**Product**
A self-driving floor robot for the home that carries an exchangeable unit on its top. The first unit is a planter with a grow light.

**Who and why**
An integrator is fitting out one operator's serviced apartments. Residents want plants that find light by themselves. Other units will follow on the same base.

**Use**
- Level indoor floors, among chair legs, feet and pets
- Moves in any direction without turning first: 0.4 m/s ahead, 0.25 m/s any other way
- 2.5 kg on top
- 2 h at 30 W average, 14.4 V system; recharged within 5 h
- Units changed without tools; a fitted unit resists a 5 N m twist

**Limits**
- Turns on the spot inside a 430 mm circle; 420 mm high with planter
- 7 kg with empty planter
- Lifted with two hands at the lower edge, 30 N each

**Safety**
- Stops before any drop of 20 mm or more
- Contact from any side stops it, at under 15 N
- With empty planter, a 20 N sideways push 250 mm above the floor does not tip it
- A stop control cuts the drives without software
- 100 ml spilled in watering stays out of the electronics
- Battery certified to IEC 62133

**Must fit**
- The site's dock: 24 V, 3 A, two upward contacts 72 mm apart, met 13 mm above the floor
- The integrator's computer: 127 mm square, holes on a 119 mm square, 12 V, 10 W

**Volume and cost**
- 50 a year
- Build cost: €4,000
- The maker is a small mechatronics job shop. Tooling for the whole product may cost €5,000, and one person assembles each robot with hand tools.

# The design

## What the numbers ask

I allow 6.0 kg for the robot with its empty planter. With 2.5 kg more it weighs 8.5 kg, or 83 N. On an uneven floor two opposite wheels may carry it all, so each corner is sized for 42 N.

For short carpet I assume 8% rolling resistance, 6.7 N. Accelerating at 0.5 m/s² adds 4.3 N, so the drives must give 11 N.

## Moving sideways without tipping

| Layout | Result |
|---|---|
| Two driven wheels and castors | Must turn before it can go sideways: out |
| Four steered wheels | Eight motors: too dear |
| Three omni wheels, as wide as the 430 mm circle allows | Tipping edge 80 mm from the centre; tips at 59 × 80/250 = 19 N: out |
| Four omni wheels | Edge at 138 × 0.707 = 98 mm; 23 N: chosen |

The axles lie at 45° to the direction of travel. All four corners are alike, which suits 50 robots a year.

## One drive corner

Each 80 mm wheel has two rows of five rubber rollers, offset so that one is always near the floor. On a diagonal only two wheels drive: 5.5 N × 0.04 m = 0.22 N m each. The bought 50:1 gear motor is rated at 0.4 N m, with 0.9 peak. The design speed is 0.5 m/s ahead, which takes 84 rpm of the motor's 200.

A wheel on the gearhead's shaft would load the gearhead's own bearings. Instead, a stub axle runs in two flanged ball bearings 20.2 mm apart. The outer rollers touch down 14.4 mm beyond the outer bearing, which sees 42 × 34.6/20.2 = 72 N. A coupling brings the torque. One milled bracket holds motor and bearings in line.

Four rigid corners would rock. Each bracket is therefore held through soft rubber pads above and below the chassis, and O-rings centre its standoffs.

## Feeling feet and finding edges

A single floating ring would have to clear four wheels that stand at the robot's widest points. I make the wheel covers themselves the corner bumpers. Each pod hinges 98 mm above the floor and swings 4°, which gives 5.9 mm at its lower edge. The spring's 4.2 N acts 47 mm from the hinge and the wall 85 mm below it, so contact there starts at about 4.2 × 47/85 = 2.3 N; higher up it takes more. The front panel swings and slides as the nose's bumper. The tail has two bought safety edges.

Pods and panel hold their switches down at rest and release them when hit. No knock reaches a switch, and a broken lead reads as a hit.

The pods are also the grips. A 30 N lift, 45 mm outside the hinge, presses the pod's tail on its rest with 30 × 45/54 = 25 N. The tail therefore widens and deepens toward the hinge.

Two drop sensors in each pod look 10° outward from 35 mm up. With a 50 mm range they see drops from about 14 mm. On a diagonal they lead the wheels by 28 mm. From 0.3 m/s, with 10 ms delay, friction of 0.4 and two wheels braking, the robot needs 3 + 23 = 26 mm. The control board therefore holds diagonals to 0.25 m/s: 2.5 + 15.9 = 18.4 mm. Ahead, 0.5 m/s is allowed only while another sensor sees floor 200 mm in front of the wheels.

## Three storeys under the seat

The drive and control boards take 17,400 mm² and the computer 16,100 mm². Side by side they do not fit between the four corner mounts, so the computer goes on a deck above the boards. A top plate carries the connector ring. Hexagon pillars take the unit's weight straight down. The seat is at 193 mm and the planter ends at 364 mm.

The battery lies low between the rear motors. It holds 14.4 V × 5 Ah = 72 Wh, or 2.4 h at 30 W. A 1 A charge would use up the 5 h before its final taper, so the charger gives 2 A.

## Changing units, keeping water out

Screws need a tool, so the unit drops in and turns 20° under a lip. A sprung bolt then blocks the way back. A 5 N m twist at 46.5 mm is 108 N, or 2.3 MPa of shear in the 7.7 mm bolt.

The planter's bowl is a closed basin round a roofed chamber for the contacts. Spills collect round the liner. Leads climb in a walled duct, and the lid's contacts stand 6 mm above the rim.

A lid that merely rests on the bowl falls off when the robot is tipped. This one weighs about 0.3 kg, or 3 N, and two pairs of 8 × 3 mm magnets hold it, glued into the gutter's floor and the lid's hoop. Across their 1 mm gap each pair pulls about 7 N by calculation: 14 N in all, which a hand overcomes.

## Materials and processes

A mould for the shell alone would exceed the €5,000 for tooling. That decides the skin: sintered nylon, painted.

| Pieces | Material | Process | What it asks of the shape |
|---|---|---|---|
| Shell, pods, hatch, bowl, cap | PA12 | Sintered, painted | Ducts and undercuts are free; the pods' hinge bores are drilled |
| Carriers, wheel rims and flanges, latch, panel frame | PA12 | Sintered | Carriers' and rims' bores drilled |
| Chassis, deck, top plate | Aluminium 5052-H32 | Laser cut; chassis also milled and tapped | Flat; clinched standoffs |
| Battery tray, camera bracket | Aluminium 5052-H32 | Laser cut, bent | 2 mm inside radius |
| Motor bracket | Aluminium 6061-T6 | Milled | Bores in line |
| Axle | Stainless steel 303 | Turned, milled | Bearing seats in one pass |
| Hub, coupling | Aluminium 6061-T6 | Turned | Cross threads for set screws |
| Connector ring | Acetal | Turned, milled | Groove in one chucking |
| Rollers, 2,000 a year | Rubber on brass | Moulded | Worth a small mould |
| Front panel | Polycarbonate | Formed, routed | Passes infrared and takes knocks |
| Liner, dome | ABS, acrylic | Formed, trimmed | Simple raised tools |

Motors, bearings, battery, cameras, sensors, switches, magnets and fasteners are bought.

## Leads and assembly

Motor leads run inward and up through a central grommet. All the shell's leads end in one keyed plug behind the tail hatch. Leads cross a hinge only at the pods and the front panel.

1. Build four drives and stand them in a jig.
2. Lower the chassis over them and clamp the mounts.
3. Screw on the bench-built bumpers, then fit battery and boards.
4. Add deck, computer and top connector.
5. Lower the shell and push in its plug through the hatch opening.
6. Close hatch and belly; turn the planter home.

For service, the belly comes off with six screws. That opens the way to the battery tray and the shell's four screws.

## Check against the brief

| Target | Verdict |
|---|---|
| 430 mm circle, 420 mm high | Height met: 364. The circle is about 385 without the pods' foam, which may take it to 385 + 2 × 22 = 429; to be measured with the foam on |
| 7 kg | Met on the estimate of 6.0; to be weighed |
| 2.5 kg on top; speeds | Torque and wheel speed suffice; to be tested loaded |
| 2 h at 30 W | Met: 2.4 h from a new pack; once it has faded to 60/72 = 83% it must be replaced |
| Recharge in 5 h | Timer ends it at 4.4 h; a full charge by then to be tested |
| Tool-free change, 5 N m | Change met; the twist to be tested, as the round bolt meets its notch along a line |
| Two-hand lift, 30 N each | Pod stress estimated at 7 MPa, or 7 × (45 + 22)/45 = 10 MPa if a hand lifts at the foam's outer face; to be tested. With the empty planter each hand lifts 59/2 = 29.5 N, which the new edges and foam may take past 30: the robot must be weighed with them on, and lightened if it is over |
| Drops of 20 mm | Calculated, with 9.6 mm to spare on a diagonal from the 0.25 m/s that the control board allows, where 0.3 m/s would leave only 2 mm; to be tested. **Missed ahead at 0.5 m/s** if the drop lies before one wheel only, beside the floor sensor's view: the pods' sensors lead by 44 mm there, and the robot takes 5 + 45 = 50 mm. The control board must hold it to 0.4 m/s, which takes 4 + 29 = 33 mm |
| Contact from any side, under 15 N | **Missed at the flanks**, which have range sensors but no bumper, beside the tail's safety edges, on the pods' sides, where a push runs along the hinge, and where an overhang meets the shell above a pod. **Missed on a diagonal** too, where a pod gives 5.9 mm of the 18.4 mm that the robot takes to stop. Pressure-sensing edges like the tail's must cover these places and the pods' tops, at added cost. Pods start at about 2.3 N at their lower edge and need more higher up. At the swing's end the spring, squeezed by 8.3 mm instead of 5, gives 4.2 × 8.3/5 = 7 N, so a push passes 15 N from 98 − 7 × 47/15 = 76 mm, and the edges on the pods' tops must reach down to there; panel estimated at 5 to 11 N; pods, panel and tail to be tested |
| 20 N push | 23 N with the mass centred; to be tested |
| Stop without software | Met: the button's contact holds on the drives' supply |
| 100 ml spill | The basin holds more: round the liner alone π × (87² − 66²) mm² × 30 mm = 300 ml, less an eighth for the duct; the paint's seal, and splashes on the shell, to be tested |
| IEC 62133 | To be confirmed with the pack's supplier |
| Dock, computer | Sizes and voltages met: contacts 2 × 36 = 72 mm apart and 16 − 3 = 13 mm up, for 24 V; computer's seat for 127 mm with holes at 119, fed 12 V at up to 5 A; docking to be tested loaded, as the soft mounts sink a little |
| €4,000; €5,000 tooling | Not costed, and quotes for parts and tools must be added up before release; served by sintering, four equal corners, flat sheet and bought electronics |
| One assembler, hand tools | To be tested on the first build |

Trade-offs, and what they still need:
- The bumpers' stroke is shorter than the stopping distance, so the control board slows the robot to a creep before whatever the range sensors and depth camera see. None looks along a diagonal, so the pods and the new edges need a foam face that takes up the rest of the 18.4 mm at under 15 N; the 430 mm circle leaves (430 − 385)/2 = 22 mm for it. Whether it can squeeze by 18.4 − 5.9 = 12.5 mm at a pod's lower edge, and by more higher up, is to be tested. Straight on, the nose gives 5.6 of the 33 mm that the robot takes to stop from 0.4 m/s, and the tail 3 of the 19 mm from 0.3 m/s, so under 15 N isn't shown for anything the sensors overlook there. Deeper foam or a wider view must be worked out before release.
- A planted unit comes off before lifting, and the front panel is no grip. Someone will forget, so pods and panel must be tested at 83/2 = 42 N a hand.
- The lid's magnets hold 14/3 = 4.7 times its weight. A hard fall can still throw it off; their pull is to be tested.
- The soft mounts suit level floors only.

Still to be worked out are the new edges' shapes, seats and leads on the hollow flanks and the swinging pods, and how soft the foam must be. The model below has neither these edges nor the foam yet, and its release waits for them and for the tests named above.

design.py (build123d, millimetres) builds the pieces and their assembly, and ends with product, the parts list, where each made piece names the folder of its shop programs. Its other words: bodies: what moves as one, the first standing still; joins: how the copies of a body hold; joints: a tree, each at 0 in the pose drawn; stops: copies that meet at the end of a range; followers: pushed along until they touch; rolls: how it runs on the floor; springs: their two ends; cables: drawn only; order: each copy with the way it comes from, and how far; show: about six seconds of the product at work; along: threaded on before the wire is fixed; carries: the load of its use; yearly: how many are made in a year; spec: the ratings, loads, sizes and flows of such a product; drives: what moves each axis; tools: tool points with their payload. Part 1 of 4:

FILE: design.py
"""A home robot base on four omni wheels, carrying its planter unit. The front is at -y."""

import functools
import math

from build123d import *


# ---------------------------------------------------------------- skin
FLOOR_GAP = 15
SEAT_Z = 193  # the top seat, on which a service unit stands
NECK_R = 60.5
WALL = 3
SEAM = 0.3
NECK_GAP = 0.8  # under a service unit, which bears on the frame alone
BOND = 0.1
KEEL_Z = -25  # the wall's surface runs on below the rim
RING_ANGLES = (0, 10, 19, 27, 37, 48, 62, 76, 90)  # from the flank round to the nose or tail
FOOT = (144, 148, 151, 148, 142, 143, 148, 148, 148)  # reach of the lower rim at these angles
CREASE = (168, 172, 176, 172, 164, 162, 166, 170, 172)
CREASE_Z, TOP_RISE = 140, 0.085  # the crease lies in a plane that rises toward the tail
CREASE_BLEND = 2.5
TAIL = (0, 0, 0, 0, 0, 1, 5, 3, -3)  # the tail is fuller than the nose, and flat behind its safety edge
TOP_RINGS = [  # height at the middle, rise toward the tail, reach
    (150, TOP_RISE, (131, 135, 140, 143, 145, 146, 151, 155, 157)),
    (159, TOP_RISE, (107, 109, 113, 117, 123, 129, 135, 139, 140)),
    (169, TOP_RISE, (88, 89, 91, 94, 99, 104, 109, 112, 113)),
    (177, 0.08, (74, 74, 75, 76, 78, 80, 83, 85, 86)),
    (185, 0.05, (65, 65, 65, 65, 66, 66, 67, 68, 68))]
FLANK_X, FLANK_R, FLANK_BLEND = 206, 92, 2
LEDGE, LEDGE_LAP, LEDGE_DEPTH = 5, 6, 4.6  # rebate under the windows
PANE = 2
PANEL_TILT = 25  # the front panel is drawn off its tool this far above level
PANEL_TOP, PANEL_TOP_CORNER, PANEL_TIP = (0, 98), (69, 113.5), (109.5, 67.5)  # its outline, seen from there
PANEL_WAIST, PANEL_FOOT_CORNER, PANEL_FOOT = (63.5, 10), (41.5, -44.5), (0, -47.7)
PANEL_CORNER_R = 2.5
PANEL_HINGE, PANEL_SWING, PANEL_SLIDE = (-132.5, 28), 3.3, 3  # the panel is the nose's bumper: it swings 5.6 mm at the crease, and its foot slides on the pins
PANEL_GAP, PANEL_RISE = 1.2, 0.8  # its opening lies a little high, as its top rises on the way in
FRAME_RAIL, FRAME_DEPTH, BROW = 8, 6, 84  # the frame that it is bonded on
FRAME_LAND_AT, FRAME_LAND_R, FRAME_LAND_X = (-82, 80), 56, 55  # an arc blunts the sharp back edge under each of its tips
BROW_LAND, BROW_LAND_Z = ((0, -125), (85, -108), (100, -121)), 131  # an upright cut blunts its brow's front edge: middle, corner and end in plan
PANEL_PIN, PIN_X, PIN_BOSS, SILL, SILL_END, SILL_Z = (4, 20), 14, 9, (-132.3, -128), 46, 23  # its hinge on the shell's sill
FOOT_SPRING_AT, FOOT_BLOCK, FOOT_PEG = (0, -142, 20.3), (14, 9.5, 10.5), (4.4, 2, 3)  # a spring in a block on the sill holds the foot out
FORK_Y, FORK, FORK_SLOT, FLAG, FLAG_Z, FLAG_GAP = -133, (13, 6, 10), (5, 7), (2, 5.5), 30.5, 1  # the foot's flag breaks the beam of a slotted switch after 1 mm
STRUT_W, BAFFLE, BAFFLE_Y, BAFFLE_Z, BAFFLE_EYELET = 8, (2, 34), -138, 86, (4.5, -143, 116)  # the frame's middle strut; its baffle parts the depth camera's projector from its lens
STAY_AT, STAY_L, STAY_FLOOR, STAY_BLOCK = (56, 98, 141), 20, 3, 12  # two shoulder screws hold it against its springs; in the panel's plane
STAY_WIRE, STAY_COILS, STAY_FREE, STAY_RISE = 0.5, 10, 25, 1.5  # their holes are slots, as they rise when the foot slides
NOSE_SWITCH_AT, HOOK_X, HOOK_H = (30, 102, 130), (31, 41, 46), 7.4  # in the panel's plane
EYE_AT, EYE_TURN, EYE_HOLE = (73, -147.5, 116.5), 15, 4  # a clear cone of 59 degrees, which takes in the way ahead
EYE_D, EYE_L, EYE_DEPTH, EYE_FLANGE = 10, 10, 3.5, (13, 1)  # thermal camera and dock receiver
WINDOW_W, WINDOW_H, WINDOW_CORNER_R = 104, 30, 3  # along the flank
TAIL_WINDOW, TAIL_WINDOW_AT, TAIL_LEAN = (44, 16), (0, 150.2, 39), 10
RANGE_BOARD, RANGE_CHIP, RANGE_SOCKET, RANGE_PAD = (22, 9, 1.6), (4.4, 2.4, 1), (8, 5, 3), (26, 16, 7.6)  # time-of-flight sensors, each in a pad behind its pane
RANGE_SHIELD, RANGE_EYES, RANGE_GAP = (10, 5, 3.7), (3, 2.2), 3.5  # a foam shield, 5 high and drawn nearly as squeezed on the pane, parts emitter from receiver
FLANK_RANGE_Z, FLANK_EYELET, TAIL_RANGE_AT, NOSE_RANGE_AT = 35, (107.5, 0, 100), (0, 144.7, 39), (0, -149, 45)
FLOOR_RANGE_AT, FLOOR_RANGE_DIP = (0, -155.2, 73.5), 25  # watches the floor 200 ahead of the wheels
EDGES_AT, EDGE_PAD = ((0, 163, 152), (0, 145, 22)), (96, 14, 6)  # the tail's bumpers: a safety edge at the crease, and one on a pad at the rim
EDGE_RAIL, EDGE_STRIP, EDGE_REACH, EDGE_STROKE = (90, 10, 5.5), (87, 7, 5), 9, 3
HATCH_AT, HATCH_LEAN, HATCH, HATCH_CORNER_R = (0, 160.3, 94), 8.5, (100, 80), 6  # carries the stop button and the main switch
HATCH_HOLES, HATCH_DEPTH, HATCH_FLOOR, HATCH_TAB = (84, 64), 12, 2.5, (20, 7)
STOP_AT, STOP_SINK, STOP_BARREL, STOP_HEAD, STOP_BUTTON, STOP_TRAVEL = 10, 2.5, (22, 16), (25, 2.2), (17, 0.3), 3
STOP_DEPTH, STOP_TABS, STOP_TAB, STOP_NUT = 30, (-5.5, 0, 5.5), (0.5, 2.8, 7), (25, 3)
ROCKER_AT, ROCKER_SINK, ROCKER_CUT, ROCKER_RIM, ROCKER_DEPTH, ROCKER_TILT = -18, 4, (19.2, 13), (21, 15, 2), 12.5, 10
ROCKER_TABS, ROCKER_TAB = (0, 7), (0.8, 4.8, 7.5)
LOOM_X, LOOM_Z, LOOM_CLIPS, LOOM_BORE = 92, 148, (-25, 45), 10  # slit clips under the roof for the shell's leads
HOOD_R, HOOD_Z, HOOD_BLEND = 13.5, 170, 3
LENS_AT, LENS_TILT, LENS_D, LENS_T = (0, -97, 172.5), 39, 17, 1.5
BARREL_D, CAMERA_DEPTH, CAMERA_HOLES = 14, 17, 22  # neck camera
SLOT_AT, SLOT_TILT, SLOT_SIZE, SLOT_PITCH = (77.5, 0, 175), 30, (17.5, 2.6), 5.6
MIC_D, MIC_H, MIC_DEPTH = 6, 2.7, 4.4
GRILLE_AT, GRILLE_TURN, GRILLE_TILT = (123, -77, 143), -41, 21
GRILLE_HOLE, GRILLE_PITCH, GRILLE_RINGS = 1.5, 3.6, 3
SPEAKER_D, SPEAKER_H, SPEAKER_DEPTH = 28, 5, 4
DISPLAY_AT, DISPLAY_TILT = (0, 122, 172), 16  # the face of its glass
DISPLAY_GLASS, DISPLAY_SIZE = (76, 59), (77, 64, 4)  # 3.5 inch, 4:3, 70 by 53 active
LUG_AT, LUG_D, LUG_H = (101, 50), 12, 12  # the shell's feet on the chassis

# ---------------------------------------------------------------- drive corner: u runs out along the axle, v across it
CORNER_ANGLES = {"front left": -45, "rear left": 45, "rear right": 135, "front right": 225}
WHEEL_R, WHEEL_U, ROW = 40, 147, 9
AXLE_Z = WHEEL_R
ROLLERS, ROLLER_R, ROLLER_L = 5, 8.5, 25
PIN_CIRCLE = WHEEL_R - ROLLER_R
ROLLER_PIN = (3, 32)
BUSH_D, BUSH_BORE, BUSH_L = 5, 3.15, 25.6
SPOKE_R, ROLLER_GAP, END_PLAY = 38.5, 0.8, 0.5
FLANGE_T, FLANGE_CHAMFER, FLANGE_FLOOR = 6, 3, 3
RIM_BORE, RIM_SPIGOT_D, RIM_RECESS_D = 12.2, 32, 26
HUB_PILOT, HUB_FLANGE, HUB_BOSS = (12, 10), (28, 3), (14, 10)  # diameter and length
HUB_CIRCLE, HUB_SCREW_Z = 20.6, 9
MOTOR_U = 88  # the gearhead's face
MOTOR_D, MOTOR_GEARS, MOTOR_CAN, MOTOR_CAN_L, MOTOR_ENCODER = 37, 24, 34.5, 30.8, 13  # 37D gear motor
MOTOR_OFF, MOTOR_RING, MOTOR_THREAD, MOTOR_BOSS, MOTOR_SHAFT_L, MOTOR_FLAT_L = 7, 31, 4, (12, 6), 21, 12
SHAFT_D, SHAFT_FLAT = 6, 5.5
BEARING_D, BEARING_W, BEARING_FLANGE, BEARING_RING, BEARING_PRESS = 13, 5, (15, 1.1), 8.2, 0.01  # F686ZZ
BRACKET_W, BRACKET_TOP, BRACKET_LOW, BRACKET_SLAB = 40, 26.5, 12, 8  # heights from the axle
MOTOR_WALL, BEARING_WALL, BRACKET_L, NOSE_D, NOSE_END = 5, 32, 39, 18, 55  # from the gearhead's face
BRACKET_FILLET, BEARING_LEAD = 3.5, 0.3
COUPLING_D, COUPLING_U, COUPLING_SCREWS, COLLAR_D, SET_SCREW = 14, 97, (6, 16.5), 8, (3, 4)
AXLE_U, AXLE_FLATS, AXLE_PLAY = 109.5, (8, 9), 0.01
COUPLING_L = MOTOR_U + BEARING_WALL - BEARING_FLANGE[1] - COUPLING_U
COLLAR_U = MOTOR_U + NOSE_END + BEARING_FLANGE[1]
HUB_U = WHEEL_U + ROW
AXLE_L = HUB_U + HUB_FLANGE[1] + HUB_BOSS[1] - AXLE_U
MOUNT_U, MOUNT_HOLES, SLEEVE = 106, (20, 26), (3, 5.5, 10, 6, 6)  # rubber mount on standoffs: thread, across flats, length, stud, tapped depth
MOUNT_RING, MOUNT_SEAT = (5.5, 2), 9  # a squeezed O-ring centres each standoff in the chassis, so that no metal touches
MOUNT_LEAD, MOUNT_LEAD_ANGLE = 1.2, 20  # each ring goes in greased, through a lead-in to ISO 3601-2
PAD_T, PAD_SQUEEZED, PAD_RING, PAD_BORE, PAD_WEB = 4, 3.5, 13, 6.4, 5  # soft rubber, 30 Shore A

POD_Z, POD_WALL, POD_GAP, ARCH_U = 13, 2.5, 1.8, 126
POD_ARCHES = [(137, 50.5, 0.5), (173, 56, 2), (186, 47.5, 6.5)]  # u, radius about the axle, tuck at the lower edge
POD_BLENDS, POD_LEAN = (8, 2.5), 4  # the face leans back, so that a wall meets its lower edge, far under the hinge
HINGE_U, HINGE_Z, HINGE_W, HINGE_PIN, KNUCKLE_D, POD_SWING = 143, 98, 49, (4, 54), 9.5, 4  # the pod is the bumper, and gives 6 mm at its lower edge
RAIL_T, SIDE_PLAY, CHEEK_BORE, KNUCKLE_BORE = 4, 0.3, 4.1, 4.2
KNUCKLE_L = HINGE_W - 2 * (RAIL_T + SIDE_PLAY)
CLIP_D, CLIP_T, CLIP_GROOVE, CLIP_Z = 7, 0.6, (3.2, 0.65), HINGE_W / 2 + SIDE_PLAY  # E-clips DIN 6799 3.2 on the hinge pin
TAIL_END, TAIL_STEP, TAIL_KNEE, TAIL_W = 75, 86, 104, (12, 28)  # the tail is a beam that grows wider and deeper toward the hinge
TAIL_T, TAIL_ROOT, REST = 8, 13, (4, 15)  # on its rest it bears half of the robot's weight, when that is lifted by two pods
ROOF_RIB, ROOF_RIB_Z, ROOF_RIB_V = 3, 84.5, 9  # two ribs lead the tail's moment into the pod's face
CARRIER_U, CARRIER_WALL, BRIDGE_U, BRIDGE_Z, SPRING_U = 85, 3, 101, 82, 96
CARRIER_EARS, EAR_V, EAR_D, EAR_T, PEG_U, PEG = (92, 118), 28, 7, 5, 105, (3, 2.5)  # pegged and screwed to the chassis
PEG_HOLE, PEG_SLOT = 3.2, 4.4  # one peg locates a carrier in a hole, and the other clocks it in a slot
HEEL_V, HEEL_H = 41, 11  # the swing ends with the pod's heels on the belly's edge
SPRING_D, SPRING_WIRE, SPRING_COILS, SPRING_FREE, SPRING_L, SPRING_Z, SHOULDER = 6.4, 0.6, 7, 16.5, 11.5, 97, (4, 16)
SWITCH_U, SWITCH_Z, SWITCH_WALL = 74, 91.5, 7
SWITCH_CASE, SWITCH_HOLES, SWITCH_HINGE, SWITCH_LEVER = (19.8, 10.2, 6.4), 9.5, (-8.6, 7.6), (16, 12.5)
SWITCH_FOOT, SWITCH_PLUNGER, SWITCH_TABS, SWITCH_TAB_L = 2.9, -2.5, (-8, 0.8, 8), 6.4
SWITCH_HELD, SWITCH_RANGE, LEVER_T = 11, 12.5, 0.3  # a bumper at rest holds its lever down and lets it go when hit, so that no knock reaches the switch
ADJUSTER, ADJUSTER_X, ADJUSTER_OUT, ADJUSTER_BOSS = (3, 10), 5.5, 2, 6  # a set screw on each lever is turned in to the click and 0.6 further; it has 2 each way
SWITCH_REACH = SWITCH_HINGE[1] + (ADJUSTER_X + 0.38 * ADJUSTER[0] - SWITCH_HINGE[0]) * math.tan(math.radians(SWITCH_LEVER[1] - SWITCH_HELD)) + LEVER_T / 2
DROP_U, DROP_V, DROP_Z, DROP_TILT = 177, 30, 43, 10  # one in each outer corner of a pod; its lens is 35 above the floor, and looks out under the pod's edge
DROP_BOARD, DROP_HOLE, DROP_EYE, DROP_BOSS = (9, 22, 1.6), -8, 4, (11, 8, 8)
GUIDE_U, GUIDE_R, GUIDE_TURN, GUIDE_BORE = 150, 46.5, 38, 4.6  # slit eyelet for the drop sensors' leads

# ---------------------------------------------------------------- frame
CHASSIS_Z = AXLE_Z + BRACKET_TOP + PAD_SQUEEZED
CHASSIS_T, SHEET, BEND_R = 3, 2, 2
CHASSIS_TOP = CHASSIS_Z + CHASSIS_T
CLAMP_Z = CHASSIS_TOP + PAD_SQUEEZED
CHASSIS_X, CHASSIS_Y, CHASSIS_U, CHASSIS_CORNER_R = 107.5, (-126, 130), 125, 8
NOTCH_X, NOTCH_W = 96, 32  # the flanks' range sensors pass here as the shell comes down
BIG_GROMMET, PACK_GROMMET, SMALL_GROMMET = (40, 32, 46), (20, 15, 25), (16, 12, 20)  # hole, bore, flange; each passes its leads' plugs
PILLAR_AT, PILLAR, TOP_PILLAR = (70, 30), (4, 7, 45, 10, 8), (4, 7, 40, 8, 8)  # thread, across flats, length, stud, tapped depth
DECK_Z = CHASSIS_TOP + PILLAR[2]
DECK_SIZE, DECK_WINDOW, DECK_TONGUE, TONGUE_WINDOW = (154, 138), 80, (66, 112), (48, 26, 82)
HARNESS_Y, HARNESS_SOCKET, HARNESS_PLUG, HARNESS_HOLES = 105, (46, 14, 10), (42, 16, 6), 55  # all of the shell's leads end in this one plug, behind the hatch
TOP_PLATE_Z = DECK_Z + SHEET + TOP_PILLAR[2]
RING_Z = TOP_PLATE_Z + CHASSIS_T
STANDOFF_D, STANDOFF_L, PCB = 4.2, 8, 1.6  # clinch standoffs and clinch nuts take the same hole
BOARD_Z = CHASSIS_Z + STANDOFF_L
BELLY_Z, BELLY_T, BELLY_X, BELLY_Y, BELLY_GAP = 16, 4, 130, (-126.5, 137), 6.5
POSTS_AT, POST_AF, POST_THREAD = ((50, 90), (88, 0), (18, -112)), 5.5, 8  # the belly hangs on these posts and their twins
VENT, VENT_PITCH, VENT_COUNT, VENT_FIELDS = (30, 3), 7, 7, ((48, 0, 0), (-48, 0, 0), (0, -62, 90))
HANGER_Z = BELLY_Z + BELLY_T
BATTERY, BATTERY_Y, FOAM, FOAM_SQUEEZED, FOAM_SIZE = (76, 46, 44), 91, 3, 2, (68, 36)  # four 21700 cells
PACK_SOCKET, PACK_SOCKET_Y, PACK_SOCKET_Z = (2, 9, 14), 106, 48
TRAY_W, TRAY_INSIDE, TRAY_FLANGE, TRAY_HOLES, TRAY_HOLE_OUT, TRAY_LIP = 50, 50, 13, 39, 8, (30, 13)
LEAD_HOLES = (48.5, 109.5)
CONTACT_AT, CONTACT_HEAD, CONTACT_STUD, TERMINAL_T, NUT_H = (36, -116), (12, 3), 15, 1.6, 3.2  # dock contacts
COMPUTER, COMPUTER_HOLES = 127, 119  # Jetson TK1
COMPUTER_Z = DECK_Z + STANDOFF_L
ANTENNA_AT = (70, 56)
DEPTH_CAMERA, DEPTH_Y, DEPTH_Z, DEPTH_HOLES, DEPTH_BASE = (80, 20, 20), -106, 98, 50, 56  # low and far forward, so that all of its field passes under the crease
SHELF_W, SHELF_LOW, SHELF_BACK, SHELF_HOLE_Y = 70, 91, -50, -59
BOARD_SIZES = {"control": (72, 80), "power": (72, 90), "driver": (56, 46), "charger": (50, 36)}
CONTROL_Y, POWER_Y, DRIVER_X, CHARGER_Y, BOARD_MARGIN = -66, 71, 62, -68, 5
SOCKETS = {  # keyed sockets: x, y and turn on each board
    "control": {"front left": (30, -23, 90), "left driver": (30, 15, 90), "front right": (-30, -23, 90), "right driver": (-30, 15, 90),
                "ranges": (-15, -34, 0), "shell": (8, -34, 0), "rear left": (19, 34, 0), "power": (0, 34, 0),
                "rear right": (-19, 34, 0), "computer": (-9, 26, 0), "unit": (9, 26, 0)},
    "power": {"battery": (20, 38, 0), "hatch": (1, 38, 0), "charger": (-18, 40, 0), "control": (30, 25, 90),
              "left driver": (29, -28, 90), "right driver": (-29, -28, 90), "computer": (-13, 32, 180), "unit": (-29, 32, 180)},
    "charger": {"dock": (-8, 13, 0), "power": (-1.25, -13.5, 0), "thermistor": (20.5, 0, 90)},
    "driver": {"motor a": (-4, -17, 0), "motor b": (-4, 17, 0), "power": (21, 0, 90), "signals": (-23, 0, 90)},
    "planter": {"light": (-18, 22, 0), "probe": (18, 22, 0)},
    "light": {"supply": (0, 25, 180)}}

# ---------------------------------------------------------------- top connector and planter
RING_D, RING_BORE, RING_CIRCLE, RING_THREAD, LIP_T = 112, 76, 98, 11, 4
SPIGOT_D, SPIGOT_BORE, SPIGOT_L, LUG_OUT, LOCK_PLAY, LUG_PLAY = 100, 86, 8, 3, 0.3, 0.4
LUG_ANGLES, LOCK_TURN, RIB_ARC, HOOK_ARC, HOOK_RAMP, NOTCH_R = (120, 230, 355), 20, 8, 19, (6, 1.2), 1.6
RING_H = SEAT_Z - RING_Z
GROOVE_Z = RING_H - SPIGOT_L - LOCK_PLAY
GROOVE_R = SPIGOT_D / 2 + LUG_OUT + LUG_PLAY
BOLT_Y, BOLT_D, BOLT_BITE, BOLT_PLAY, LATCH_STROKE, LATCH_ARM = 46.5, 8, 2.5, 0.3, 3, 12  # a sprung bolt locks the unit against turning
BUTTON_Y, BUTTON_D, BUTTON_GAP, LATCH_PEG, LATCH_TONGUE = 74, 12, 0.75, 4, 16  # its button lies flush behind the neck
LATCH_TOP = RING_Z + LATCH_STROKE + LATCH_ARM
BUTTON_SEAL, BUTTON_SEAL_Z = (20, 10), 181.5  # a foam collar under the shell hugs the button
BLOCK_Y, BLOCK_HOLES, BLOCK_POST, BLOCK_H, CONTACTS, CONTACT_PITCH = 16, 28, 20, 5, 8, 2.54
UNIT_BOARD_D, UNIT_BOARD_Z, UNIT_BOARD_CIRCLE = 80, 187, 68
GLOBE_R, GLOBE_Z, RIM_Z = 102.5, 261.5, 259
BOWL_KNEE, BOWL_BELLY_Z, BOWL_BELLY_R, BOWL_WALL = (89, 220.5), 252, 45, 2.5
BOWL_MOUTH_R, BOWL_COLLAR_R, BOWL_FLOOR, GUTTER = 81, 85, 3.5, 4  # a gutter runs between the liner's collar and the rim
HOOP_R, HOOP_DROP, LID_PLAY = 98, 3, 0.8  # the lid's hoop hangs inside the rim, and sheds what runs down the dome into the gutter
GASKET_R, GASKET_T, GASKET_GROOVE, NECK_COLLAR = (57, 59.6), 4, 1.8, 4  # closed-cell foam seals the bowl on the shell's neck, squeezed to 2.6
ROOF_Z, ROOF_T = 203.5, 1.5  # the bowl is a closed basin round the spigot's chamber
CONDUIT, CONDUIT_H, CONDUIT_R, CONDUIT_WALL = (62, 101), 6.5, 85.5, 2  # leads and their plugs pass from the chamber to the deck in a closed duct
SCALLOP_W, SCALLOP_R = 30, 97.5  # two finger scallops under the liner's flange, which also drain the gutter into the basin
LINER_R, LINER_Z, LINER_T, LINER_CORNER, LINER_FLANGE_R = (60, 80), 206, 1.5, 10, 84
DOME_T, CROWN_R, CAP_Z = 2, 60, 339.5
SPINE_T = 7.4
SPINE = [(14, RIM_Z + SEAM), (17, 289), (23, 302), (31, 313.5), (44, 325), (60, 338), (64, 344)]  # half width, height
DIFFUSER_D, DIFFUSER_Z, DIFFUSER_CIRCLE, LIGHT_D, LIGHT_Z, LIGHT_CIRCLE = 92, 341.5, 78, 64, 353, 52
PEDESTAL_Y, PEDESTAL, GLAND_AT, GLAND_D = 94, (20, 10, 6), (91, 70), 10  # the lid's contacts and the probe's seal stand higher than water can
LID_LANDS, LID_PINS, PIN_PITCH, PIN_REACH, DUCT = (14, 7, 4), (12, 6, 6), 6, 1.5, (8, 5)  # flat lands and spring pins, which neither guide nor hold the lid
MAGNET, MAGNET_R, MAGNET_ANGLES = (8, 3), 93, (30, 210)  # two pairs, unlike poles facing across the gutter, hold the lid
SOIL_Z, PROBE_AT, PROBE_L = 254, (30, 58), 20
SPRIGS, SPRIG_SPREAD, LEAF = 56, 72, (8, 4.6, 0.6)
FRUIT_R, YELLOW_FRUIT, RED_FRUIT = 6.5, [(2, -46, 31), (-37, -54, 7.5)], [(16, -50, 27), (-22, -44, 30)]

TAP_PILOT = {2.2: 1.8, 2.9: 2.4}
THREAD_PITCH = {3: 0.5, 4: 0.7, 22: 1}
CLEAR = {2.2: 2.5, 2.9: 3.2, 3: 3.4, 4: 4.5}
UP, DOWN = (Align.CENTER, Align.CENTER, Align.MIN), (Align.CENTER, Align.CENTER, Align.MAX)
CUT, KEEP = Mode.SUBTRACT, Mode.INTERSECT


# ================================================================ places
def facing(at, turn, tilt):
    """A plane at a point: its normal leans by tilt from upright toward the direction turn, and its x is level."""
    return Plane(Pos(*at) * Rot(0, 0, turn + 90) * Rot(tilt, 0, 0))


def both_sides(at, turn, tilt):
    return [facing(at, turn, tilt), facing((-at[0], *at[1:]), 180 - turn, tilt)]


def on_axle(u):
    """z runs out along the axle, y points at the floor."""
    return Plane((u, 0, AXLE_Z), x_dir=(0, -1, 0), z_dir=(1, 0, 0)).location


def grid(a, b):
    return [(x * a / 2, y * b / 2) for x in (1, -1) for y in (-1, 1)]


def polar(r, angle):
    return r * math.cos(math.radians(angle)), r * math.sin(math.radians(angle))


def circle_of(d, count, first):
    return [polar(d / 2, first + 360 * k / count) for k in range(count)]


def board_holes(kind):
    return grid(*(size - 2 * BOARD_MARGIN for size in BOARD_SIZES[kind]))


def swung(about, turn):
    """A turn about a point."""
    return Pos(*about) * turn * Pos(*about).inverse()


def plan(place, x=0, y=0):
    return tuple((place * Pos(x, y)).position)[:2]


FLIP = Rot(180, 0, 0)
CORNERS = [Rot(0, 0, a) for a in CORNER_ANGLES.values()]
PITCH = 360 / ROLLERS
ROWS = [Pos(0, 0, ROW) * Rot(0, 0, 90 + PITCH / 2), Pos(0, 0, -ROW) * Rot(0, 0, 90) * FLIP]
ROLLER_SEATS = [Rot(0, 0, PITCH * k) * Pos(PIN_CIRCLE, 0, 0) * Rot(90, 0, 0) for k in range(ROLLERS)]
SPOKE_HOLES = circle_of(2 * PIN_CIRCLE, ROLLERS, PITCH / 2)
HUB_HOLES = circle_of(HUB_CIRCLE, 3, 30)
MOTOR_HOLES = [(x, y - MOTOR_OFF) for x, y in circle_of(MOTOR_RING, 6, 30)]
MOTOR_SCREWS = [p for p in MOTOR_HOLES if abs(p[0]) > 1]
MOUNTS = [(MOUNT_U + u, v) for u, v in grid(*MOUNT_HOLES)]
SWITCH_PLANE = Plane((SWITCH_U, SWITCH_CASE[2] / 2, SWITCH_Z), x_dir=(1, 0, 0), z_dir=(0, -1, 0))
SWITCH_EARS = [(s * SWITCH_HOLES / 2, 0) for s in (-1, 1)]
EARS = [(u, s * EAR_V) for u in CARRIER_EARS for s in (-1, 1)]
PEGS = [(PEG_U, s * (HINGE_W - RAIL_T) / 2) for s in (-1, 1)]
DROP_PLACE = Pos(DROP_U, 0, DROP_Z) * Rot(0, -DROP_TILT, 0)
DROPS = [DROP_PLACE * Rot(0, 0, a) * Pos(0, DROP_V) for a in (0, 180)]
POD_ADJUSTER = Pos(SWITCH_U + ADJUSTER_X, 0, SWITCH_Z + SWITCH_REACH)
GUIDES = [Pos(0, 0, AXLE_Z) * Rot(-s * GUIDE_TURN, 0, 0) * Pos(GUIDE_U, 0, GUIDE_R) * Rot(0, 90, 0) for s in (1, -1)]
PANEL_PLANE = facing((0, 0, 0), -90, 90 - PANEL_TILT)
PANEL_PINS = [Plane((s * PIN_X, *PANEL_HINGE), x_dir=(0, 1, 0), z_dir=(s, 0, 0)).location for s in (1, -1)]
STAYS = [PANEL_PLANE.location * Pos(s * STAY_AT[0], *STAY_AT[1:]) * FLIP for s in (1, -1)]
NOSE_PADS = [PANEL_PLANE.location * Pos(s * NOSE_SWITCH_AT[0], *NOSE_SWITCH_AT[1:]) * Rot(90, 0, 180) for s in (1, -1)]
NOSE_SWITCHES = [NOSE_PADS[0] * Pos(0, 0, SWITCH_CASE[2]) * Rot(0, 180, 0), NOSE_PADS[1]]
NOSE_ADJUSTERS = [pad * Pos(-s * ADJUSTER_X, SWITCH_REACH, SEAM + HOOK_H / 2) * Rot(-90, 0, 0) for pad, s in zip(NOSE_PADS, (1, -1))]
FOOT_SPRING = facing(FOOT_SPRING_AT, 90, 90).location
FORK_PLACE = Pos(0, FORK_Y, FLOOR_GAP + FOOT_BLOCK[2])
HATCH_PLANE = facing(HATCH_AT, 90, 90 + HATCH_LEAN)
STOP_PLACE = HATCH_PLANE.location * Pos(0, STOP_AT, -STOP_SINK)
ROCKER_PLACE = HATCH_PLANE.location * Pos(0, ROCKER_AT, -ROCKER_SINK)
HATCH_SEATS = [HATCH_PLANE.location * Pos(x, y, -HATCH_DEPTH) for x, y in grid(*HATCH_HOLES)]
EDGES = [facing(point, 90, 90).location for point in EDGES_AT]
LENS_PLANE = facing(LENS_AT, -90, 90 - LENS_TILT)
DISPLAY_PLANE = facing(DISPLAY_AT, 90, DISPLAY_TILT)
TAIL_PLANE = facing(TAIL_WINDOW_AT, 90, 90 + TAIL_LEAN)
EYE_PLANES = both_sides(EYE_AT, EYE_TURN - 90, 90)
SLOT_PLANES = both_sides(SLOT_AT, 0, SLOT_TILT)
GRILLE_PLANES = both_sides(GRILLE_AT, GRILLE_TURN, GRILLE_TILT)
FLANKS = [Rot(0, 0, a) * Pos(FLANK_X, 0, FLOOR_GAP) for a in (0, 180)]
LUGS = grid(2 * LUG_AT[0], 2 * LUG_AT[1])
PILLARS = grid(2 * PILLAR_AT[0], 2 * PILLAR_AT[1])
TRAY_HALF = TRAY_INSIDE / 2 + SHEET
TRAY_SCREWS = [(x, BATTERY_Y + y) for x, y in grid(TRAY_HOLES, 2 * (TRAY_HALF + TRAY_HOLE_OUT))]
BELLY_POSTS = [(s * x, y) for x, y in POSTS_AT for s in (-1, 1)]
SHELL_RANGES = [*both_sides((FLANK_X - FLANK_R - PANE - RANGE_GAP, 0, FLANK_RANGE_Z), 0, 90), facing(TAIL_RANGE_AT, 90, 90)]
NOSE_RANGES = [facing(NOSE_RANGE_AT, -90, 90), facing(FLOOR_RANGE_AT, -90, 90 + FLOOR_RANGE_DIP)]
RANGES = [plane.location for plane in SHELL_RANGES + NOSE_RANGES]
MOUNT_SEATS = [plan(c, *mount) for c in CORNERS for mount in MOUNTS]
CARRIER_SCREWS = [plan(c, *ear) for c in CORNERS for ear in EARS]
BOARDS = [("control", Pos(0, CONTROL_Y, BOARD_Z)), ("power", Pos(0, POWER_Y, BOARD_Z)), *(("driver", Rot(0, 0, a) * Pos(DRIVER_X, 0, BOARD_Z)) for a in (0, 180)),
          ("charger", Pos(0, CHARGER_Y, CHASSIS_TOP - STANDOFF_L) * FLIP)]
BOARD_SEATS = [place * Pos(x, y) for kind, place in BOARDS for x, y in board_holes(kind)]
BOARD_POSTS = [plan(seat) for seat in BOARD_SEATS]
HARNESS_SCREWS = [(s * HARNESS_HOLES / 2, HARNESS_Y) for s in (-1, 1)]
DOCK_CONTACTS = [(s * CONTACT_AT[0], CONTACT_AT[1]) for s in (1, -1)]
SHELF_SCREWS = [(s * DEPTH_HOLES / 2, SHELF_HOLE_Y) for s in (-1, 1)]
DEPTH_PLACE = facing((0, DEPTH_Y, DEPTH_Z), -90, 90).location
DEPTH_SCREWS = [(s * DEPTH_HOLES / 2, 0) for s in (-1, 1)]
RING_SCREWS = circle_of(RING_CIRCLE, 3, 30)
BLOCK_POSTS = [(s * BLOCK_HOLES / 2, BLOCK_Y) for s in (-1, 1)]
UNIT_CONTACTS = [BLOCK_Y + CONTACT_PITCH * (k - (CONTACTS - 1) / 2) for k in range(CONTACTS)]
UNIT_BOARD_HOLES = circle_of(UNIT_BOARD_CIRCLE, 3, 90)
LIGHT_HOLES = circle_of(LIGHT_CIRCLE, 3, 30)
DIFFUSER_HOLES = circle_of(DIFFUSER_CIRCLE, 3, 30)
LIGHT_PLACE = Pos(0, 0, LIGHT_Z) * Rot(0, 180, 0)
LID_MAGNETS = [Rot(0, 0, a) * Pos(MAGNET_R, 0, z) for z in (RIM_Z - GUTTER - MAGNET[1], RIM_Z - HOOP_DROP) for a in MAGNET_ANGLES]  # two in the bowl, two in the cap


def section(*points):
    """A half section of (radius, height) points, to revolve about z."""
    with BuildSketch(Plane.XZ) as half:
        Polygon(*points, align=None)
    return half.sketch


def sector(inner, outer, start, end):
    """A part of a ring about z, between two angles."""
    with BuildSketch() as piece:
        Circle(outer)
        Circle(inner, mode=CUT)
        Polygon((0, 0), polar(2 * outer, start), polar(2 * outer, end), align=None, mode=KEEP)
    return piece.sketch


# ================================================================ the body's surface
HALF_ROUND = [*RING_ANGLES, *(180 - a for a in RING_ANGLES[-2::-1])]
ALL_ROUND = HALF_ROUND + [180 + a for a in HALF_ROUND[1:-1]]


def contour(level, rise, reach, tail=0):
    """Points all round the body, in a plane that rises toward the tail."""
    rear = [r + tail * more for r, more in zip(reach, TAIL)]
    flat = [polar(r, a) for a, r in zip(ALL_ROUND, [*rear, *rear[-2::-1], *reach[1:], *reach[-2:0:-1]])]
    return [Vector(x, y, level + rise * y) for x, y in flat]


def inward(points, below, above):
    return [(above[k] - below[k]).cross(points[(k + 1) % len(points)] - points[k - 1]).normalized() for k in range(len(points))]


def quarters(points):
    """A smooth closed curve through the points, as four edges that meet at the nose, the tail and the flanks."""
    curve = Edge.make_spline(points, periodic=True, parameters=[*ALL_ROUND, 360])
    ends = [0, *(points[ALL_ROUND.index(a)] for a in (90, 180, 270)), 1]
    return Wire([curve.trim(a, b) for a, b in zip(ends, ends[1:])])


@functools.cache
def hull(depth=0):
    """The leaning wall, the rounded crease and the domed top as one solid, depth under the outer surface."""
    crease = contour(CREASE_Z, TOP_RISE, CREASE, 1)
    foot = contour(FLOOR_GAP, 0, FOOT)
    top = [contour(*row, tail=0.5 ** k) for k, row in enumerate(TOP_RINGS)] + [contour(SEAT_Z - SEAM, 0, [NECK_R] * len(TAIL))]
    if depth:
        side, roof, stack = inward(crease, foot, crease), inward(crease, crease, top[0]), [crease, *top]
        top = [[p + n * depth for p, n in zip(ring, inward(ring, below, above))] for below, ring, above in zip(stack, stack[1:], stack[2:])]
        top.append(contour(SEAT_Z + depth / 4, 0, [NECK_R - 1.3 * depth] * len(TAIL)))
        foot = [p + n * depth for p, n in zip(foot, inward(foot, foot, crease))]
        crease = [p + (a + b) * (depth / (1 + a.dot(b))) for p, a, b in zip(crease, side, roof)]
    keel = [p + (p - q) * ((p.Z - KEEL_Z + depth) / (q.Z - p.Z)) for p, q in zip(foot, crease)]
    blend = max(CREASE_BLEND - 0.6 * depth, 1.3)
    low, high = ([p + (q - p).normalized() * blend for p, q in zip(crease, ring)] for ring in (foot, top[0]))
    middle = [(a + b) * 0.28 + p * 0.44 for a, p, b in zip(low, crease, high)]
    bands = [[quarters(ring) for ring in band] for band in ((keel, low), (low, middle, high), (high, *top))]
    return Solid(Shell([Face(bands[0][0]), *(face for band in bands for face in Shell.make_loft(band).faces()), Face(bands[-1][-1])])).fix()


@functools.cache
def skin(depth=0):
    """The hull with its hollowed flanks."""
    with BuildPart() as body:
        add(hull(depth))
        with Locations(*FLANKS):
            Cylinder(FLANK_R + depth, 2 * SEAT_Z, mode=CUT)
    return body.part


def arch(r, tuck, low):
    """A pod's section: round over the axle, tucked in toward its lower edge."""
    with BuildSketch() as outline:
        with BuildLine():
            ThreePointArc((r, AXLE_Z), (0, AXLE_Z + r), (-r, AXLE_Z))
            TangentArc((-r, AXLE_Z), (tuck - r, low), tangent=(0, -1))
            Line((tuck - r, low), (r - tuck, low))
            TangentArc((r, AXLE_Z), (r - tuck, low), tangent=(0, -1))
        make_face()
    return outline.sketch


def pod_face(u):
    return Plane(swung((u, 0, AXLE_Z), Rot(0, -POD_LEAN, 0)) * Plane.YZ.offset(u).location)


def arches(rows, low, leaning=True):
    with BuildPart() as body:
        for u, r, tuck in rows:
            leans = leaning and u == rows[-1][0]
            with BuildSketch(pod_face(u) if leans else Plane.YZ.offset(u)):
                add(arch(r, tuck, AXLE_Z - (AXLE_Z - low) / math.cos(math.radians(POD_LEAN * leans))))
        loft(ruled=True)
    return body.part


def pod_radius(u):
    (u0, r0, _), (u1, r1, _) = POD_ARCHES[:2]
    return r0 + (r1 - r0) * (u - u0) / (u1 - u0)


def panel_outline(grow=0):
    left = lambda p: (-p[0], p[1])
    with BuildSketch() as outline:
        with BuildLine():
            ThreePointArc(left(PANEL_TOP_CORNER), PANEL_TOP, PANEL_TOP_CORNER)
            ThreePointArc(left(PANEL_FOOT_CORNER), PANEL_FOOT, PANEL_FOOT_CORNER)
            for side in (left, tuple):
                Line(side(PANEL_TOP_CORNER), side(PANEL_TIP))
                ThreePointArc(side(PANEL_TIP), side(PANEL_WAIST), side(PANEL_FOOT_CORNER))
        make_face()
        fillet(outline.vertices(), PANEL_CORNER_R)
        if grow:
            offset(amount=grow)
    return outline.sketch


def flank_pane(r0, r1, grow=0, low=0):
    """A side window's shape between two radii about the flank's axis."""
    half = math.degrees((WINDOW_W / 2 + grow) / (FLANK_R + PANE / 2))
    with BuildPart() as pane:
        with BuildSketch(Plane.XZ.rotated((0, 0, 180 - half))):
            Polygon((r0, low), (r1, low), (r1, WINDOW_H + grow), (r0, WINDOW_H + grow), align=None)
        revolve(axis=Axis.Z, revolution_arc=2 * half)
        fillet(pane.edges().filter_by(GeomType.LINE).group_by(Axis.Z)[-1], WINDOW_CORNER_R)
    return pane.part


# ================================================================ skin pieces
def hood():
    with BuildPart() as bump:
        with BuildSketch(Plane.XZ.offset(NECK_R - 2)):
            with Locations((0, HOOD_Z - HOOD_R)):
                SlotOverall(4 * HOOD_R, 2 * HOOD_R, rotation=90)
        extrude(amount=NECK_R + 20)
        split(bisect_by=LENS_PLANE, keep=Keep.BOTTOM)
        fillet(bump.faces().filter_by(LENS_PLANE)[0].edges(), HOOD_BLEND)
    return bump.part


def eyelet():
    """A slit ring for leads that run along z, on a web toward -x."""
    with BuildPart() as ring:
        Cylinder(GUIDE_BORE / 2 + 1.7, 3)
        Box(5, GUIDE_BORE, 3, align=(Align.MAX, Align.CENTER, Align.CENTER))
        Cylinder(GUIDE_BORE / 2, 3, mode=CUT)
        Box(GUIDE_BORE, 1.4, 3, align=(Align.MIN, Align.CENTER, Align.CENTER), mode=CUT)
    return ring.part


def range_pad():
    """z = 0 is the face of the sensor's board, and the pane lies toward +z."""
    with BuildPart() as pad:
        with Locations((0, 0, -RANGE_BOARD[2])):
            Box(*RANGE_PAD, align=UP)
    return pad.part


def range_room():
    """The pocket for the board, and the opening for its shield."""
    with BuildPart() as room:
        Box(RANGE_BOARD[0] + SEAM, RANGE_BOARD[1] + SEAM, RANGE_PAD[2], align=DOWN)
        Box(RANGE_SHIELD[0] + 2 * SEAM, RANGE_SHIELD[1] + 2 * SEAM, RANGE_PAD[2], align=UP)
    return room.part


def shell_fittings():
    """Feet, collars and pads that grow from the inside of the shell."""
    with BuildPart() as fittings:
        for x, y in LUGS:
            with BuildSketch(Plane.XY.offset(CHASSIS_TOP)):
                SlotCenterPoint((x * 1.2, y), (x, y), LUG_D)
            extrude(amount=LUG_H)
            with BuildSketch(Plane.XZ.offset(-y)):
                Polygon((x, CHASSIS_TOP + LUG_H), (x * 1.3, CHASSIS_TOP + LUG_H), (x * 1.3, CHASSIS_TOP + 3.5 * LUG_H), align=None)
            extrude(amount=WALL / 2, both=True)
        with Locations(*GRILLE_PLANES):
            Cylinder(SPEAKER_D / 2 + 2, SPEAKER_DEPTH + 3, align=DOWN)
        with Locations(*[plane.offset(WALL) for plane in SLOT_PLANES]):  # closes the slots against drips
            Box(SLOT_PITCH + SLOT_SIZE[1] + 4, SLOT_SIZE[0] + 4, WALL + MIC_DEPTH + MIC_H, align=DOWN)
        with Locations((0, BUTTON_Y, BUTTON_SEAL_Z)):
            Cylinder(BUTTON_SEAL[0] / 2 + 1, SEAT_Z - BUTTON_SEAL_Z, align=UP)
        with Locations(*[Rot(0, 0, a) * Pos(*FLANK_EYELET) * Rot(0, 0, 180) for a in (0, 180)]):
            add(eyelet())
        with Locations(DISPLAY_PLANE.offset(-2 * LENS_T - 2)):
            Box(DISPLAY_SIZE[0] + 5, DISPLAY_SIZE[1] + 5, 20, align=UP)
        with Locations(TAIL_PLANE.offset(-PANE - 2)):
            Box(TAIL_WINDOW[0] + 6, TAIL_WINDOW[1] + 6, 10, align=UP)
        with Locations(*[edge * Pos(0, 0, -WALL) for edge in EDGES]):
            Box(EDGE_RAIL[0] + 2 * WALL, EDGE_RAIL[1] + 2 * WALL, 12, align=UP)
        with Locations(HATCH_PLANE.offset(-HATCH_DEPTH - HATCH_TAB[1])):
            with GridLocations(HATCH_HOLES[0] + 8, HATCH_HOLES[1] + 8, 2, 2):
                Box(HATCH_TAB[0], HATCH_TAB[0], 2 * HATCH_DEPTH, align=UP)
        with BuildSketch(*[Plane.XZ.offset(-y) for y in LOOM_CLIPS]):
            with Locations((LOOM_X, LOOM_Z), (-LOOM_X, LOOM_Z)):
                Rectangle(WALL, 30, align=(Align.CENTER, Align.MIN))
                Circle(LOOM_BORE / 2 + 1.5)
                Circle(LOOM_BORE / 2, mode=CUT)
                Rectangle(2, LOOM_BORE, align=(Align.CENTER, Align.MAX), mode=CUT)
        extrude(amount=2, both=True)
        add(skin(WALL / 2), mode=KEEP)
    return fittings.part


def panel_rib():
    """Stiffens the edge of the front panel's opening."""
    with BuildPart() as rib:
        with BuildSketch(PANEL_PLANE.offset(100)):
            add(panel_outline(LEDGE_LAP))
            add(panel_outline(-LEDGE), mode=CUT)
        extrude(amount=130)
        add(hull(LEDGE_DEPTH), mode=CUT)
        add(hull(PANE + 2 * BOND), mode=KEEP)
    return rib.part


def panel_mounts():
    """The sill that the front panel is hinged on, the blocks for its springs and the pads for its switches."""
    (front, back), (d, length), (y, z) = SILL, PANEL_PIN, PANEL_HINGE
    with BuildPart() as mounts:
        with BuildSketch(Plane.XY.offset(FLOOR_GAP)):
            Polygon((0, back), (0, front), (SILL_END - 2, front), (SILL_END + 7, front - 11), (SILL_END + 13, front - 11), (SILL_END, back), align=None)
            mirror(about=Plane.YZ)
        extrude(amount=SILL_Z - FLOOR_GAP)
        with BuildSketch(*[Plane.YZ.offset(x) for x in (PIN_X, SIDE_PLAY - PIN_X - length / 2)]):
            Polygon((y - PIN_BOSS / 2, z), (front, FLOOR_GAP), (back, FLOOR_GAP), (back, z), align=None)
            with Locations(PANEL_HINGE):
                Circle(PIN_BOSS / 2)
                Circle(d / 2, mode=CUT)
        extrude(amount=length / 2 - SIDE_PLAY)
        # the block for the foot's spring; the slotted switch stands on it, against a fence
        with Locations((0, back, FLOOR_GAP)):
            Box(*FOOT_BLOCK, align=(Align.CENTER, Align.MAX, Align.MIN))
        with Locations(FORK_PLACE * Pos(0, -FORK[1] / 2)):
            Box(FOOT_BLOCK[0], FORK_Y - FORK[1] / 2 - back + FOOT_BLOCK[1], 1.5, align=(Align.CENTER, Align.MAX, Align.MIN))
        with Locations(FOOT_SPRING):
            Cylinder(SPRING_D / 2 + 0.4, SPRING_L, align=UP, mode=CUT)
        for stay in STAYS:
            with Locations(stay * Pos(0, STAY_BLOCK / 2, STAY_L)):
                Box(STAY_BLOCK, 45, STAY_L, align=(Align.CENTER, Align.MAX, Align.MAX))
            with Locations(swung((0, *PANEL_HINGE), Rot(-PANEL_SWING, 0, 0)) * stay):  # the frame lands flat here
                Box(2 * STAY_BLOCK, 90, STAY_L, align=DOWN, mode=CUT)
            for width, depth in ((SPRING_D + 1, STAY_L - STAY_FLOOR), (SHOULDER[0] + 1.2, STAY_L)):
                with BuildSketch(Plane(stay * Pos(0, -STAY_RISE / 2))):
                    SlotCenterToCenter(STAY_RISE, width, rotation=90)
                extrude(amount=depth, mode=CUT)
        with Locations(*NOSE_PADS):
            Box(SWITCH_CASE[0] - 2, SWITCH_WALL, 35, align=DOWN)
            with Locations(*SWITCH_EARS):
                Hole(TAP_PILOT[2.2] / 2, SWITCH_WALL + 1)
        add(hull(WALL / 2), mode=KEEP)
    return mounts.part

def make_shell():
    grille = [polar(GRILLE_PITCH * ring, 60 * k / ring) for ring in range(1, GRILLE_RINGS + 1) for k in range(6 * ring)] + [(0, 0)]
    with BuildPart() as shell:
        add(skin())
        split(bisect_by=Plane.XY.offset(FLOOR_GAP))
        fillet([e for flank in shell.faces().filter_by(GeomType.CYLINDER) for e in flank.edges() if e.center().Z > FLOOR_GAP + 1], FLANK_BLEND)
        add(hood())
        add(skin(WALL), mode=CUT)
        add(shell_fittings())
        # the front panel's opening, the windows' openings with a range sensor's pad across each, and the side windows' rebates
        add(panel_rib())
        with BuildSketch(PANEL_PLANE.offset(100)):
            with Locations((0, PANEL_RISE)):
                add(panel_outline(PANEL_GAP))
            with Locations((0, PANEL_FOOT[1])):
                Rectangle(2 * (PANEL_FOOT_CORNER[0] + PANEL_GAP), 16)
        extrude(amount=130, mode=CUT)
        add(panel_mounts())
        with Locations(*FLANKS):
            add(flank_pane(FLANK_R + 1, FLANK_R + LEDGE_DEPTH, LEDGE - 2, -1))
            add(flank_pane(FLANK_R - 1, FLANK_R + 2 * LEDGE_DEPTH, -LEDGE, LEDGE), mode=CUT)
        for plane, size in ((DISPLAY_PLANE, DISPLAY_GLASS), (TAIL_PLANE, TAIL_WINDOW)):
            with Locations(plane):
                Box(size[0] - 6, size[1] - 6, 12, mode=CUT)
        with Locations(*SHELL_RANGES):
            add(range_pad())
            add(range_room(), mode=CUT)
        with Locations(*FLANKS):
            add(flank_pane(FLANK_R - 1, FLANK_R + PANE + BOND, SEAM, -2), mode=CUT)
        # wheel arches, open below so that the shell comes down over the pods
        with Locations(*CORNERS):
            add(arches([(u, pod_radius(u) + POD_GAP, -0.5) for u in (ARCH_U, POD_ARCHES[1][0])], 0, leaning=False), mode=CUT)
        split(bisect_by=Plane.XY.offset(FLOOR_GAP))
        # the neck stands clear of the connector ring, and its land takes the unit's gasket
        with Locations((0, 0, SEAT_Z - NECK_GAP)):
            Cylinder(NECK_R - SEAM, NECK_COLLAR, align=DOWN)
            Cylinder(NECK_R + WALL, WALL, align=UP, mode=CUT)
            Cylinder(RING_D / 2 + 0.8, 2 * NECK_COLLAR, mode=CUT)
        # neck camera
        with BuildSketch(LENS_PLANE.offset(-CAMERA_DEPTH)):
            Circle(BARREL_D / 2 + 2.5)
        extrude(amount=CAMERA_DEPTH - 5)
        with BuildSketch(LENS_PLANE.offset(-CAMERA_DEPTH)):
            SlotCenterToCenter(CAMERA_HOLES, 5.5)
        extrude(amount=7)
        with Locations(LENS_PLANE):
            CounterBoreHole(BARREL_D / 2 + 0.2, LENS_D / 2 + 0.15, LENS_T + BOND, CAMERA_DEPTH + 1)
            with Locations(*[(s * CAMERA_HOLES / 2, 0, -CAMERA_DEPTH) for s in (-1, 1)]):
                Cylinder(TAP_PILOT[2.2] / 2, 6, align=UP, mode=CUT)
        # speaker grilles and microphone slots
        with Locations(*GRILLE_PLANES):
            with Locations(*grille):
                Cylinder(GRILLE_HOLE / 2, 2 * SPEAKER_DEPTH, mode=CUT)
        with Locations(*[p.offset(-SPEAKER_DEPTH) for p in GRILLE_PLANES]):
            Cylinder(SPEAKER_D / 2 + 0.2, SPEAKER_H, align=DOWN, mode=CUT)
            Cylinder(SPEAKER_D / 2 - 1.5, 1.5, align=UP, mode=CUT)
        with BuildSketch(*[p.offset(WALL) for p in SLOT_PLANES]):
            with GridLocations(SLOT_PITCH, 0, 2, 1):
                SlotOverall(*SLOT_SIZE, rotation=90)
        extrude(amount=-2 * WALL - 0.5, mode=CUT)
        with Locations(*[p.offset(-MIC_DEPTH) for p in SLOT_PLANES]):
            Cylinder(MIC_D / 2 + BOND, 2 * MIC_H, align=DOWN, mode=CUT)
            Cylinder(MIC_D / 2 - 0.7, 2, align=UP, mode=CUT)
        # rebates for the display and the tail window
        for plane, size, thick in ((DISPLAY_PLANE, DISPLAY_GLASS, LENS_T), (TAIL_PLANE, TAIL_WINDOW, PANE)):
            with BuildSketch(plane.offset(-thick)):
                RectangleRounded(size[0] + 2 * SEAM, size[1] + 2 * SEAM, WINDOW_CORNER_R + SEAM)
            extrude(amount=12, mode=CUT)
        with Locations(DISPLAY_PLANE.offset(-2 * LENS_T)):
            Box(DISPLAY_SIZE[0] + 2 * SEAM, DISPLAY_SIZE[1] + 2 * SEAM, 5, align=DOWN, mode=CUT)
        # hatch, grooves for the safety edges, and hole and seal seat for the latch's button
        with BuildSketch(HATCH_PLANE.offset(-HATCH_DEPTH)):
            RectangleRounded(HATCH[0] + 2 * SEAM, HATCH[1] + 2 * SEAM, HATCH_CORNER_R + SEAM)
        extrude(amount=2 * HATCH_DEPTH, mode=CUT)
        with Locations(*HATCH_SEATS):
            Cylinder(2, HATCH_TAB[1], align=DOWN, mode=CUT)  # for M3 inserts
        with Locations(EDGES[1]):
            Box(*EDGE_PAD, align=DOWN)
        with Locations(*EDGES):
            Box(EDGE_RAIL[0] + 2 * SEAM, EDGE_RAIL[1] + 2 * SEAM, 12, align=UP, mode=CUT)
            Cylinder(2.5, 2 * WALL, align=DOWN, mode=CUT)
        with Locations((0, BUTTON_Y, LATCH_TOP)):
            Cylinder(BUTTON_D / 2 + BUTTON_GAP, SEAT_Z - LATCH_TOP, align=UP, mode=CUT)
            Cylinder(BUTTON_SEAL[0] / 2 + SEAM, BUTTON_SEAL_Z - LATCH_TOP, align=UP, mode=CUT)
        with Locations(*[(x, y, CHASSIS_TOP) for x, y in LUGS]):
            Cylinder(2.5, LUG_H - 2.5, align=UP, mode=CUT)  # for M4 inserts
    return shell.part


def make_front_panel():
    with BuildPart() as panel:
        with BuildSketch(Plane.XY.offset(100)):
            add(panel_outline())
        extrude(amount=130)
        add(PANEL_PLANE.to_local_coords(hull()), mode=KEEP)
        add(PANEL_PLANE.to_local_coords(hull(PANE)), mode=CUT)
        with Locations(*[PANEL_PLANE.location.inverse() * eye.location for eye in EYE_PLANES]):
            Cylinder(EYE_HOLE / 2, 4 * PANE, mode=CUT)
    return panel.part


def make_panel_frame():
    """Bonded behind the front panel's rim, with a socket behind each of its two holes; it carries the hinge, the springs' seats, the switches' hooks and two range sensors."""
    (d, length), (_, level, out), (tip, inner, outer), (y, z) = PANEL_PIN, NOSE_SWITCH_AT, HOOK_X, PANEL_HINGE
    front, to_front = -CREASE[-1], (Align.CENTER, Align.MAX, Align.MIN)
    with BuildSketch() as window:
        add(panel_outline(-FRAME_RAIL))
        with Locations((0, BROW)):
            Rectangle(2 * PANEL_TIP[0], BROW, align=(Align.CENTER, Align.MIN), mode=CUT)
        Rectangle(STRUT_W, 2 * BROW, mode=CUT)
        with Locations(*[tuple(PANEL_PLANE.to_local_coords(eye.offset(-WALL).origin))[:2] for eye in EYE_PLANES]):
            Circle(EYE_D + 2, mode=CUT)
    with BuildPart() as frame:
        with BuildSketch(PANEL_PLANE.offset(100)):
            add(panel_outline(-SEAM))
            add(window.sketch, mode=CUT)
        extrude(amount=130)
        add(hull(FRAME_DEPTH), mode=CUT)
        with BuildSketch(Plane.YZ.offset(FRAME_LAND_X), Plane.YZ.offset(-FRAME_LAND_X - PANEL_TIP[0])):
            with Locations(FRAME_LAND_AT):
                Circle(FRAME_LAND_R)
        extrude(amount=PANEL_TIP[0], mode=CUT)
        middle, corner, end = BROW_LAND
        with BuildSketch(Plane.XY.offset(BROW_LAND_Z)):
            with BuildLine():
                ThreePointArc((-corner[0], corner[1]), middle, corner)
                for s in (1, -1):
                    Polyline((s * corner[0], corner[1]), (s * end[0], end[1]), (0, front))
            make_face()
            Rectangle(STRUT_W, -2 * front, mode=CUT)
        extrude(amount=SEAT_Z - BROW_LAND_Z, mode=CUT)
        with Locations(*[eye.offset(EYE_FLANGE[1] - EYE_DEPTH - EYE_L) for eye in EYE_PLANES]):
            Cylinder(EYE_D / 2 + 2, EYE_DEPTH + EYE_L, align=UP)
        with Locations(*STAYS):
            with Locations((0, 0, -1)):
                Box(STAY_BLOCK + 2, 45, STAY_L, align=UP, mode=CUT)  # clears the shell's spring blocks
            Cylinder(STAY_BLOCK / 2 - 1, STAY_L, align=DOWN)
        # the hooks reach round the switches, and their set screws hold the levers down
        face = out - SWITCH_REACH - ADJUSTER_OUT
        with BuildSketch(Plane(PANEL_PLANE.location * Pos(0, level - SEAM) * Rot(90, 0, 0))):
            Polygon((tip, face), (tip, face - ADJUSTER_BOSS), (outer, face - ADJUSTER_BOSS), (outer, out + 35), (inner, out + 35), (inner, face), align=None)
            mirror(about=Plane.YZ)
        extrude(amount=HOOK_H)
        # the hinge's lugs are slotted, so that the foot gives too
        with BuildSketch(*[Plane.YZ.offset(x) for x in (PIN_X + length / 2, -PIN_X - length)]):
            Polygon((y, z - PIN_BOSS / 2), (y, z + PIN_BOSS / 2), (front, z + PIN_BOSS / 2), (front, z - PIN_BOSS), (y - 10, z - PIN_BOSS), (y - 6, z - PIN_BOSS / 2), align=None)
            with Locations(PANEL_HINGE):
                Circle(PIN_BOSS / 2)
            with Locations((y - PANEL_SLIDE / 2, z)):
                SlotOverall(d + PANEL_SLIDE, d + SEAM, mode=CUT)
        extrude(amount=length / 2)
        # on the strut: the seat of the foot's spring, the flag, the range sensors' pads, and the baffle with eyelets for the leads
        with Locations(FOOT_SPRING):
            Cylinder(SPRING_D / 2 + 0.5, FRAME_DEPTH + 2, align=DOWN)
            Cone(FOOT_PEG[0] / 2, FOOT_PEG[1] / 2, FOOT_PEG[2], align=UP)
        with Locations((0, FORK_Y - FLAG_GAP, FLAG_Z)):
            Box(FLAG[0], FORK_Y - front, FLAG[1], align=to_front)
        with Locations(*NOSE_RANGES):
            add(range_pad())
        with Locations((0, BAFFLE_Y, BAFFLE_Z)):
            Box(BAFFLE[0], BAFFLE_Y - front, BAFFLE[1], align=to_front)
        with Locations(*[Pos(0, *BAFFLE_EYELET[1:]) * Rot(0, 0, a) * Pos(BAFFLE_EYELET[0], 0) for a in (0, 180)]):
            add(eyelet())
        add(hull(PANE + 2 * BOND), mode=KEEP)
        with Locations(*NOSE_RANGES):
            add(range_room(), mode=CUT)
        with Locations(*EYE_PLANES):
            Cylinder(EYE_D / 2 + BOND, EYE_DEPTH + EYE_L, align=DOWN, mode=CUT)
        with Locations(*STAYS):
            Cylinder(2, 5.5, align=DOWN, mode=CUT)  # for M3 inserts
        with Locations(*NOSE_ADJUSTERS):
            Cylinder(2, ADJUSTER[1], align=UP, mode=CUT)  # for M3 inserts
    return frame.part
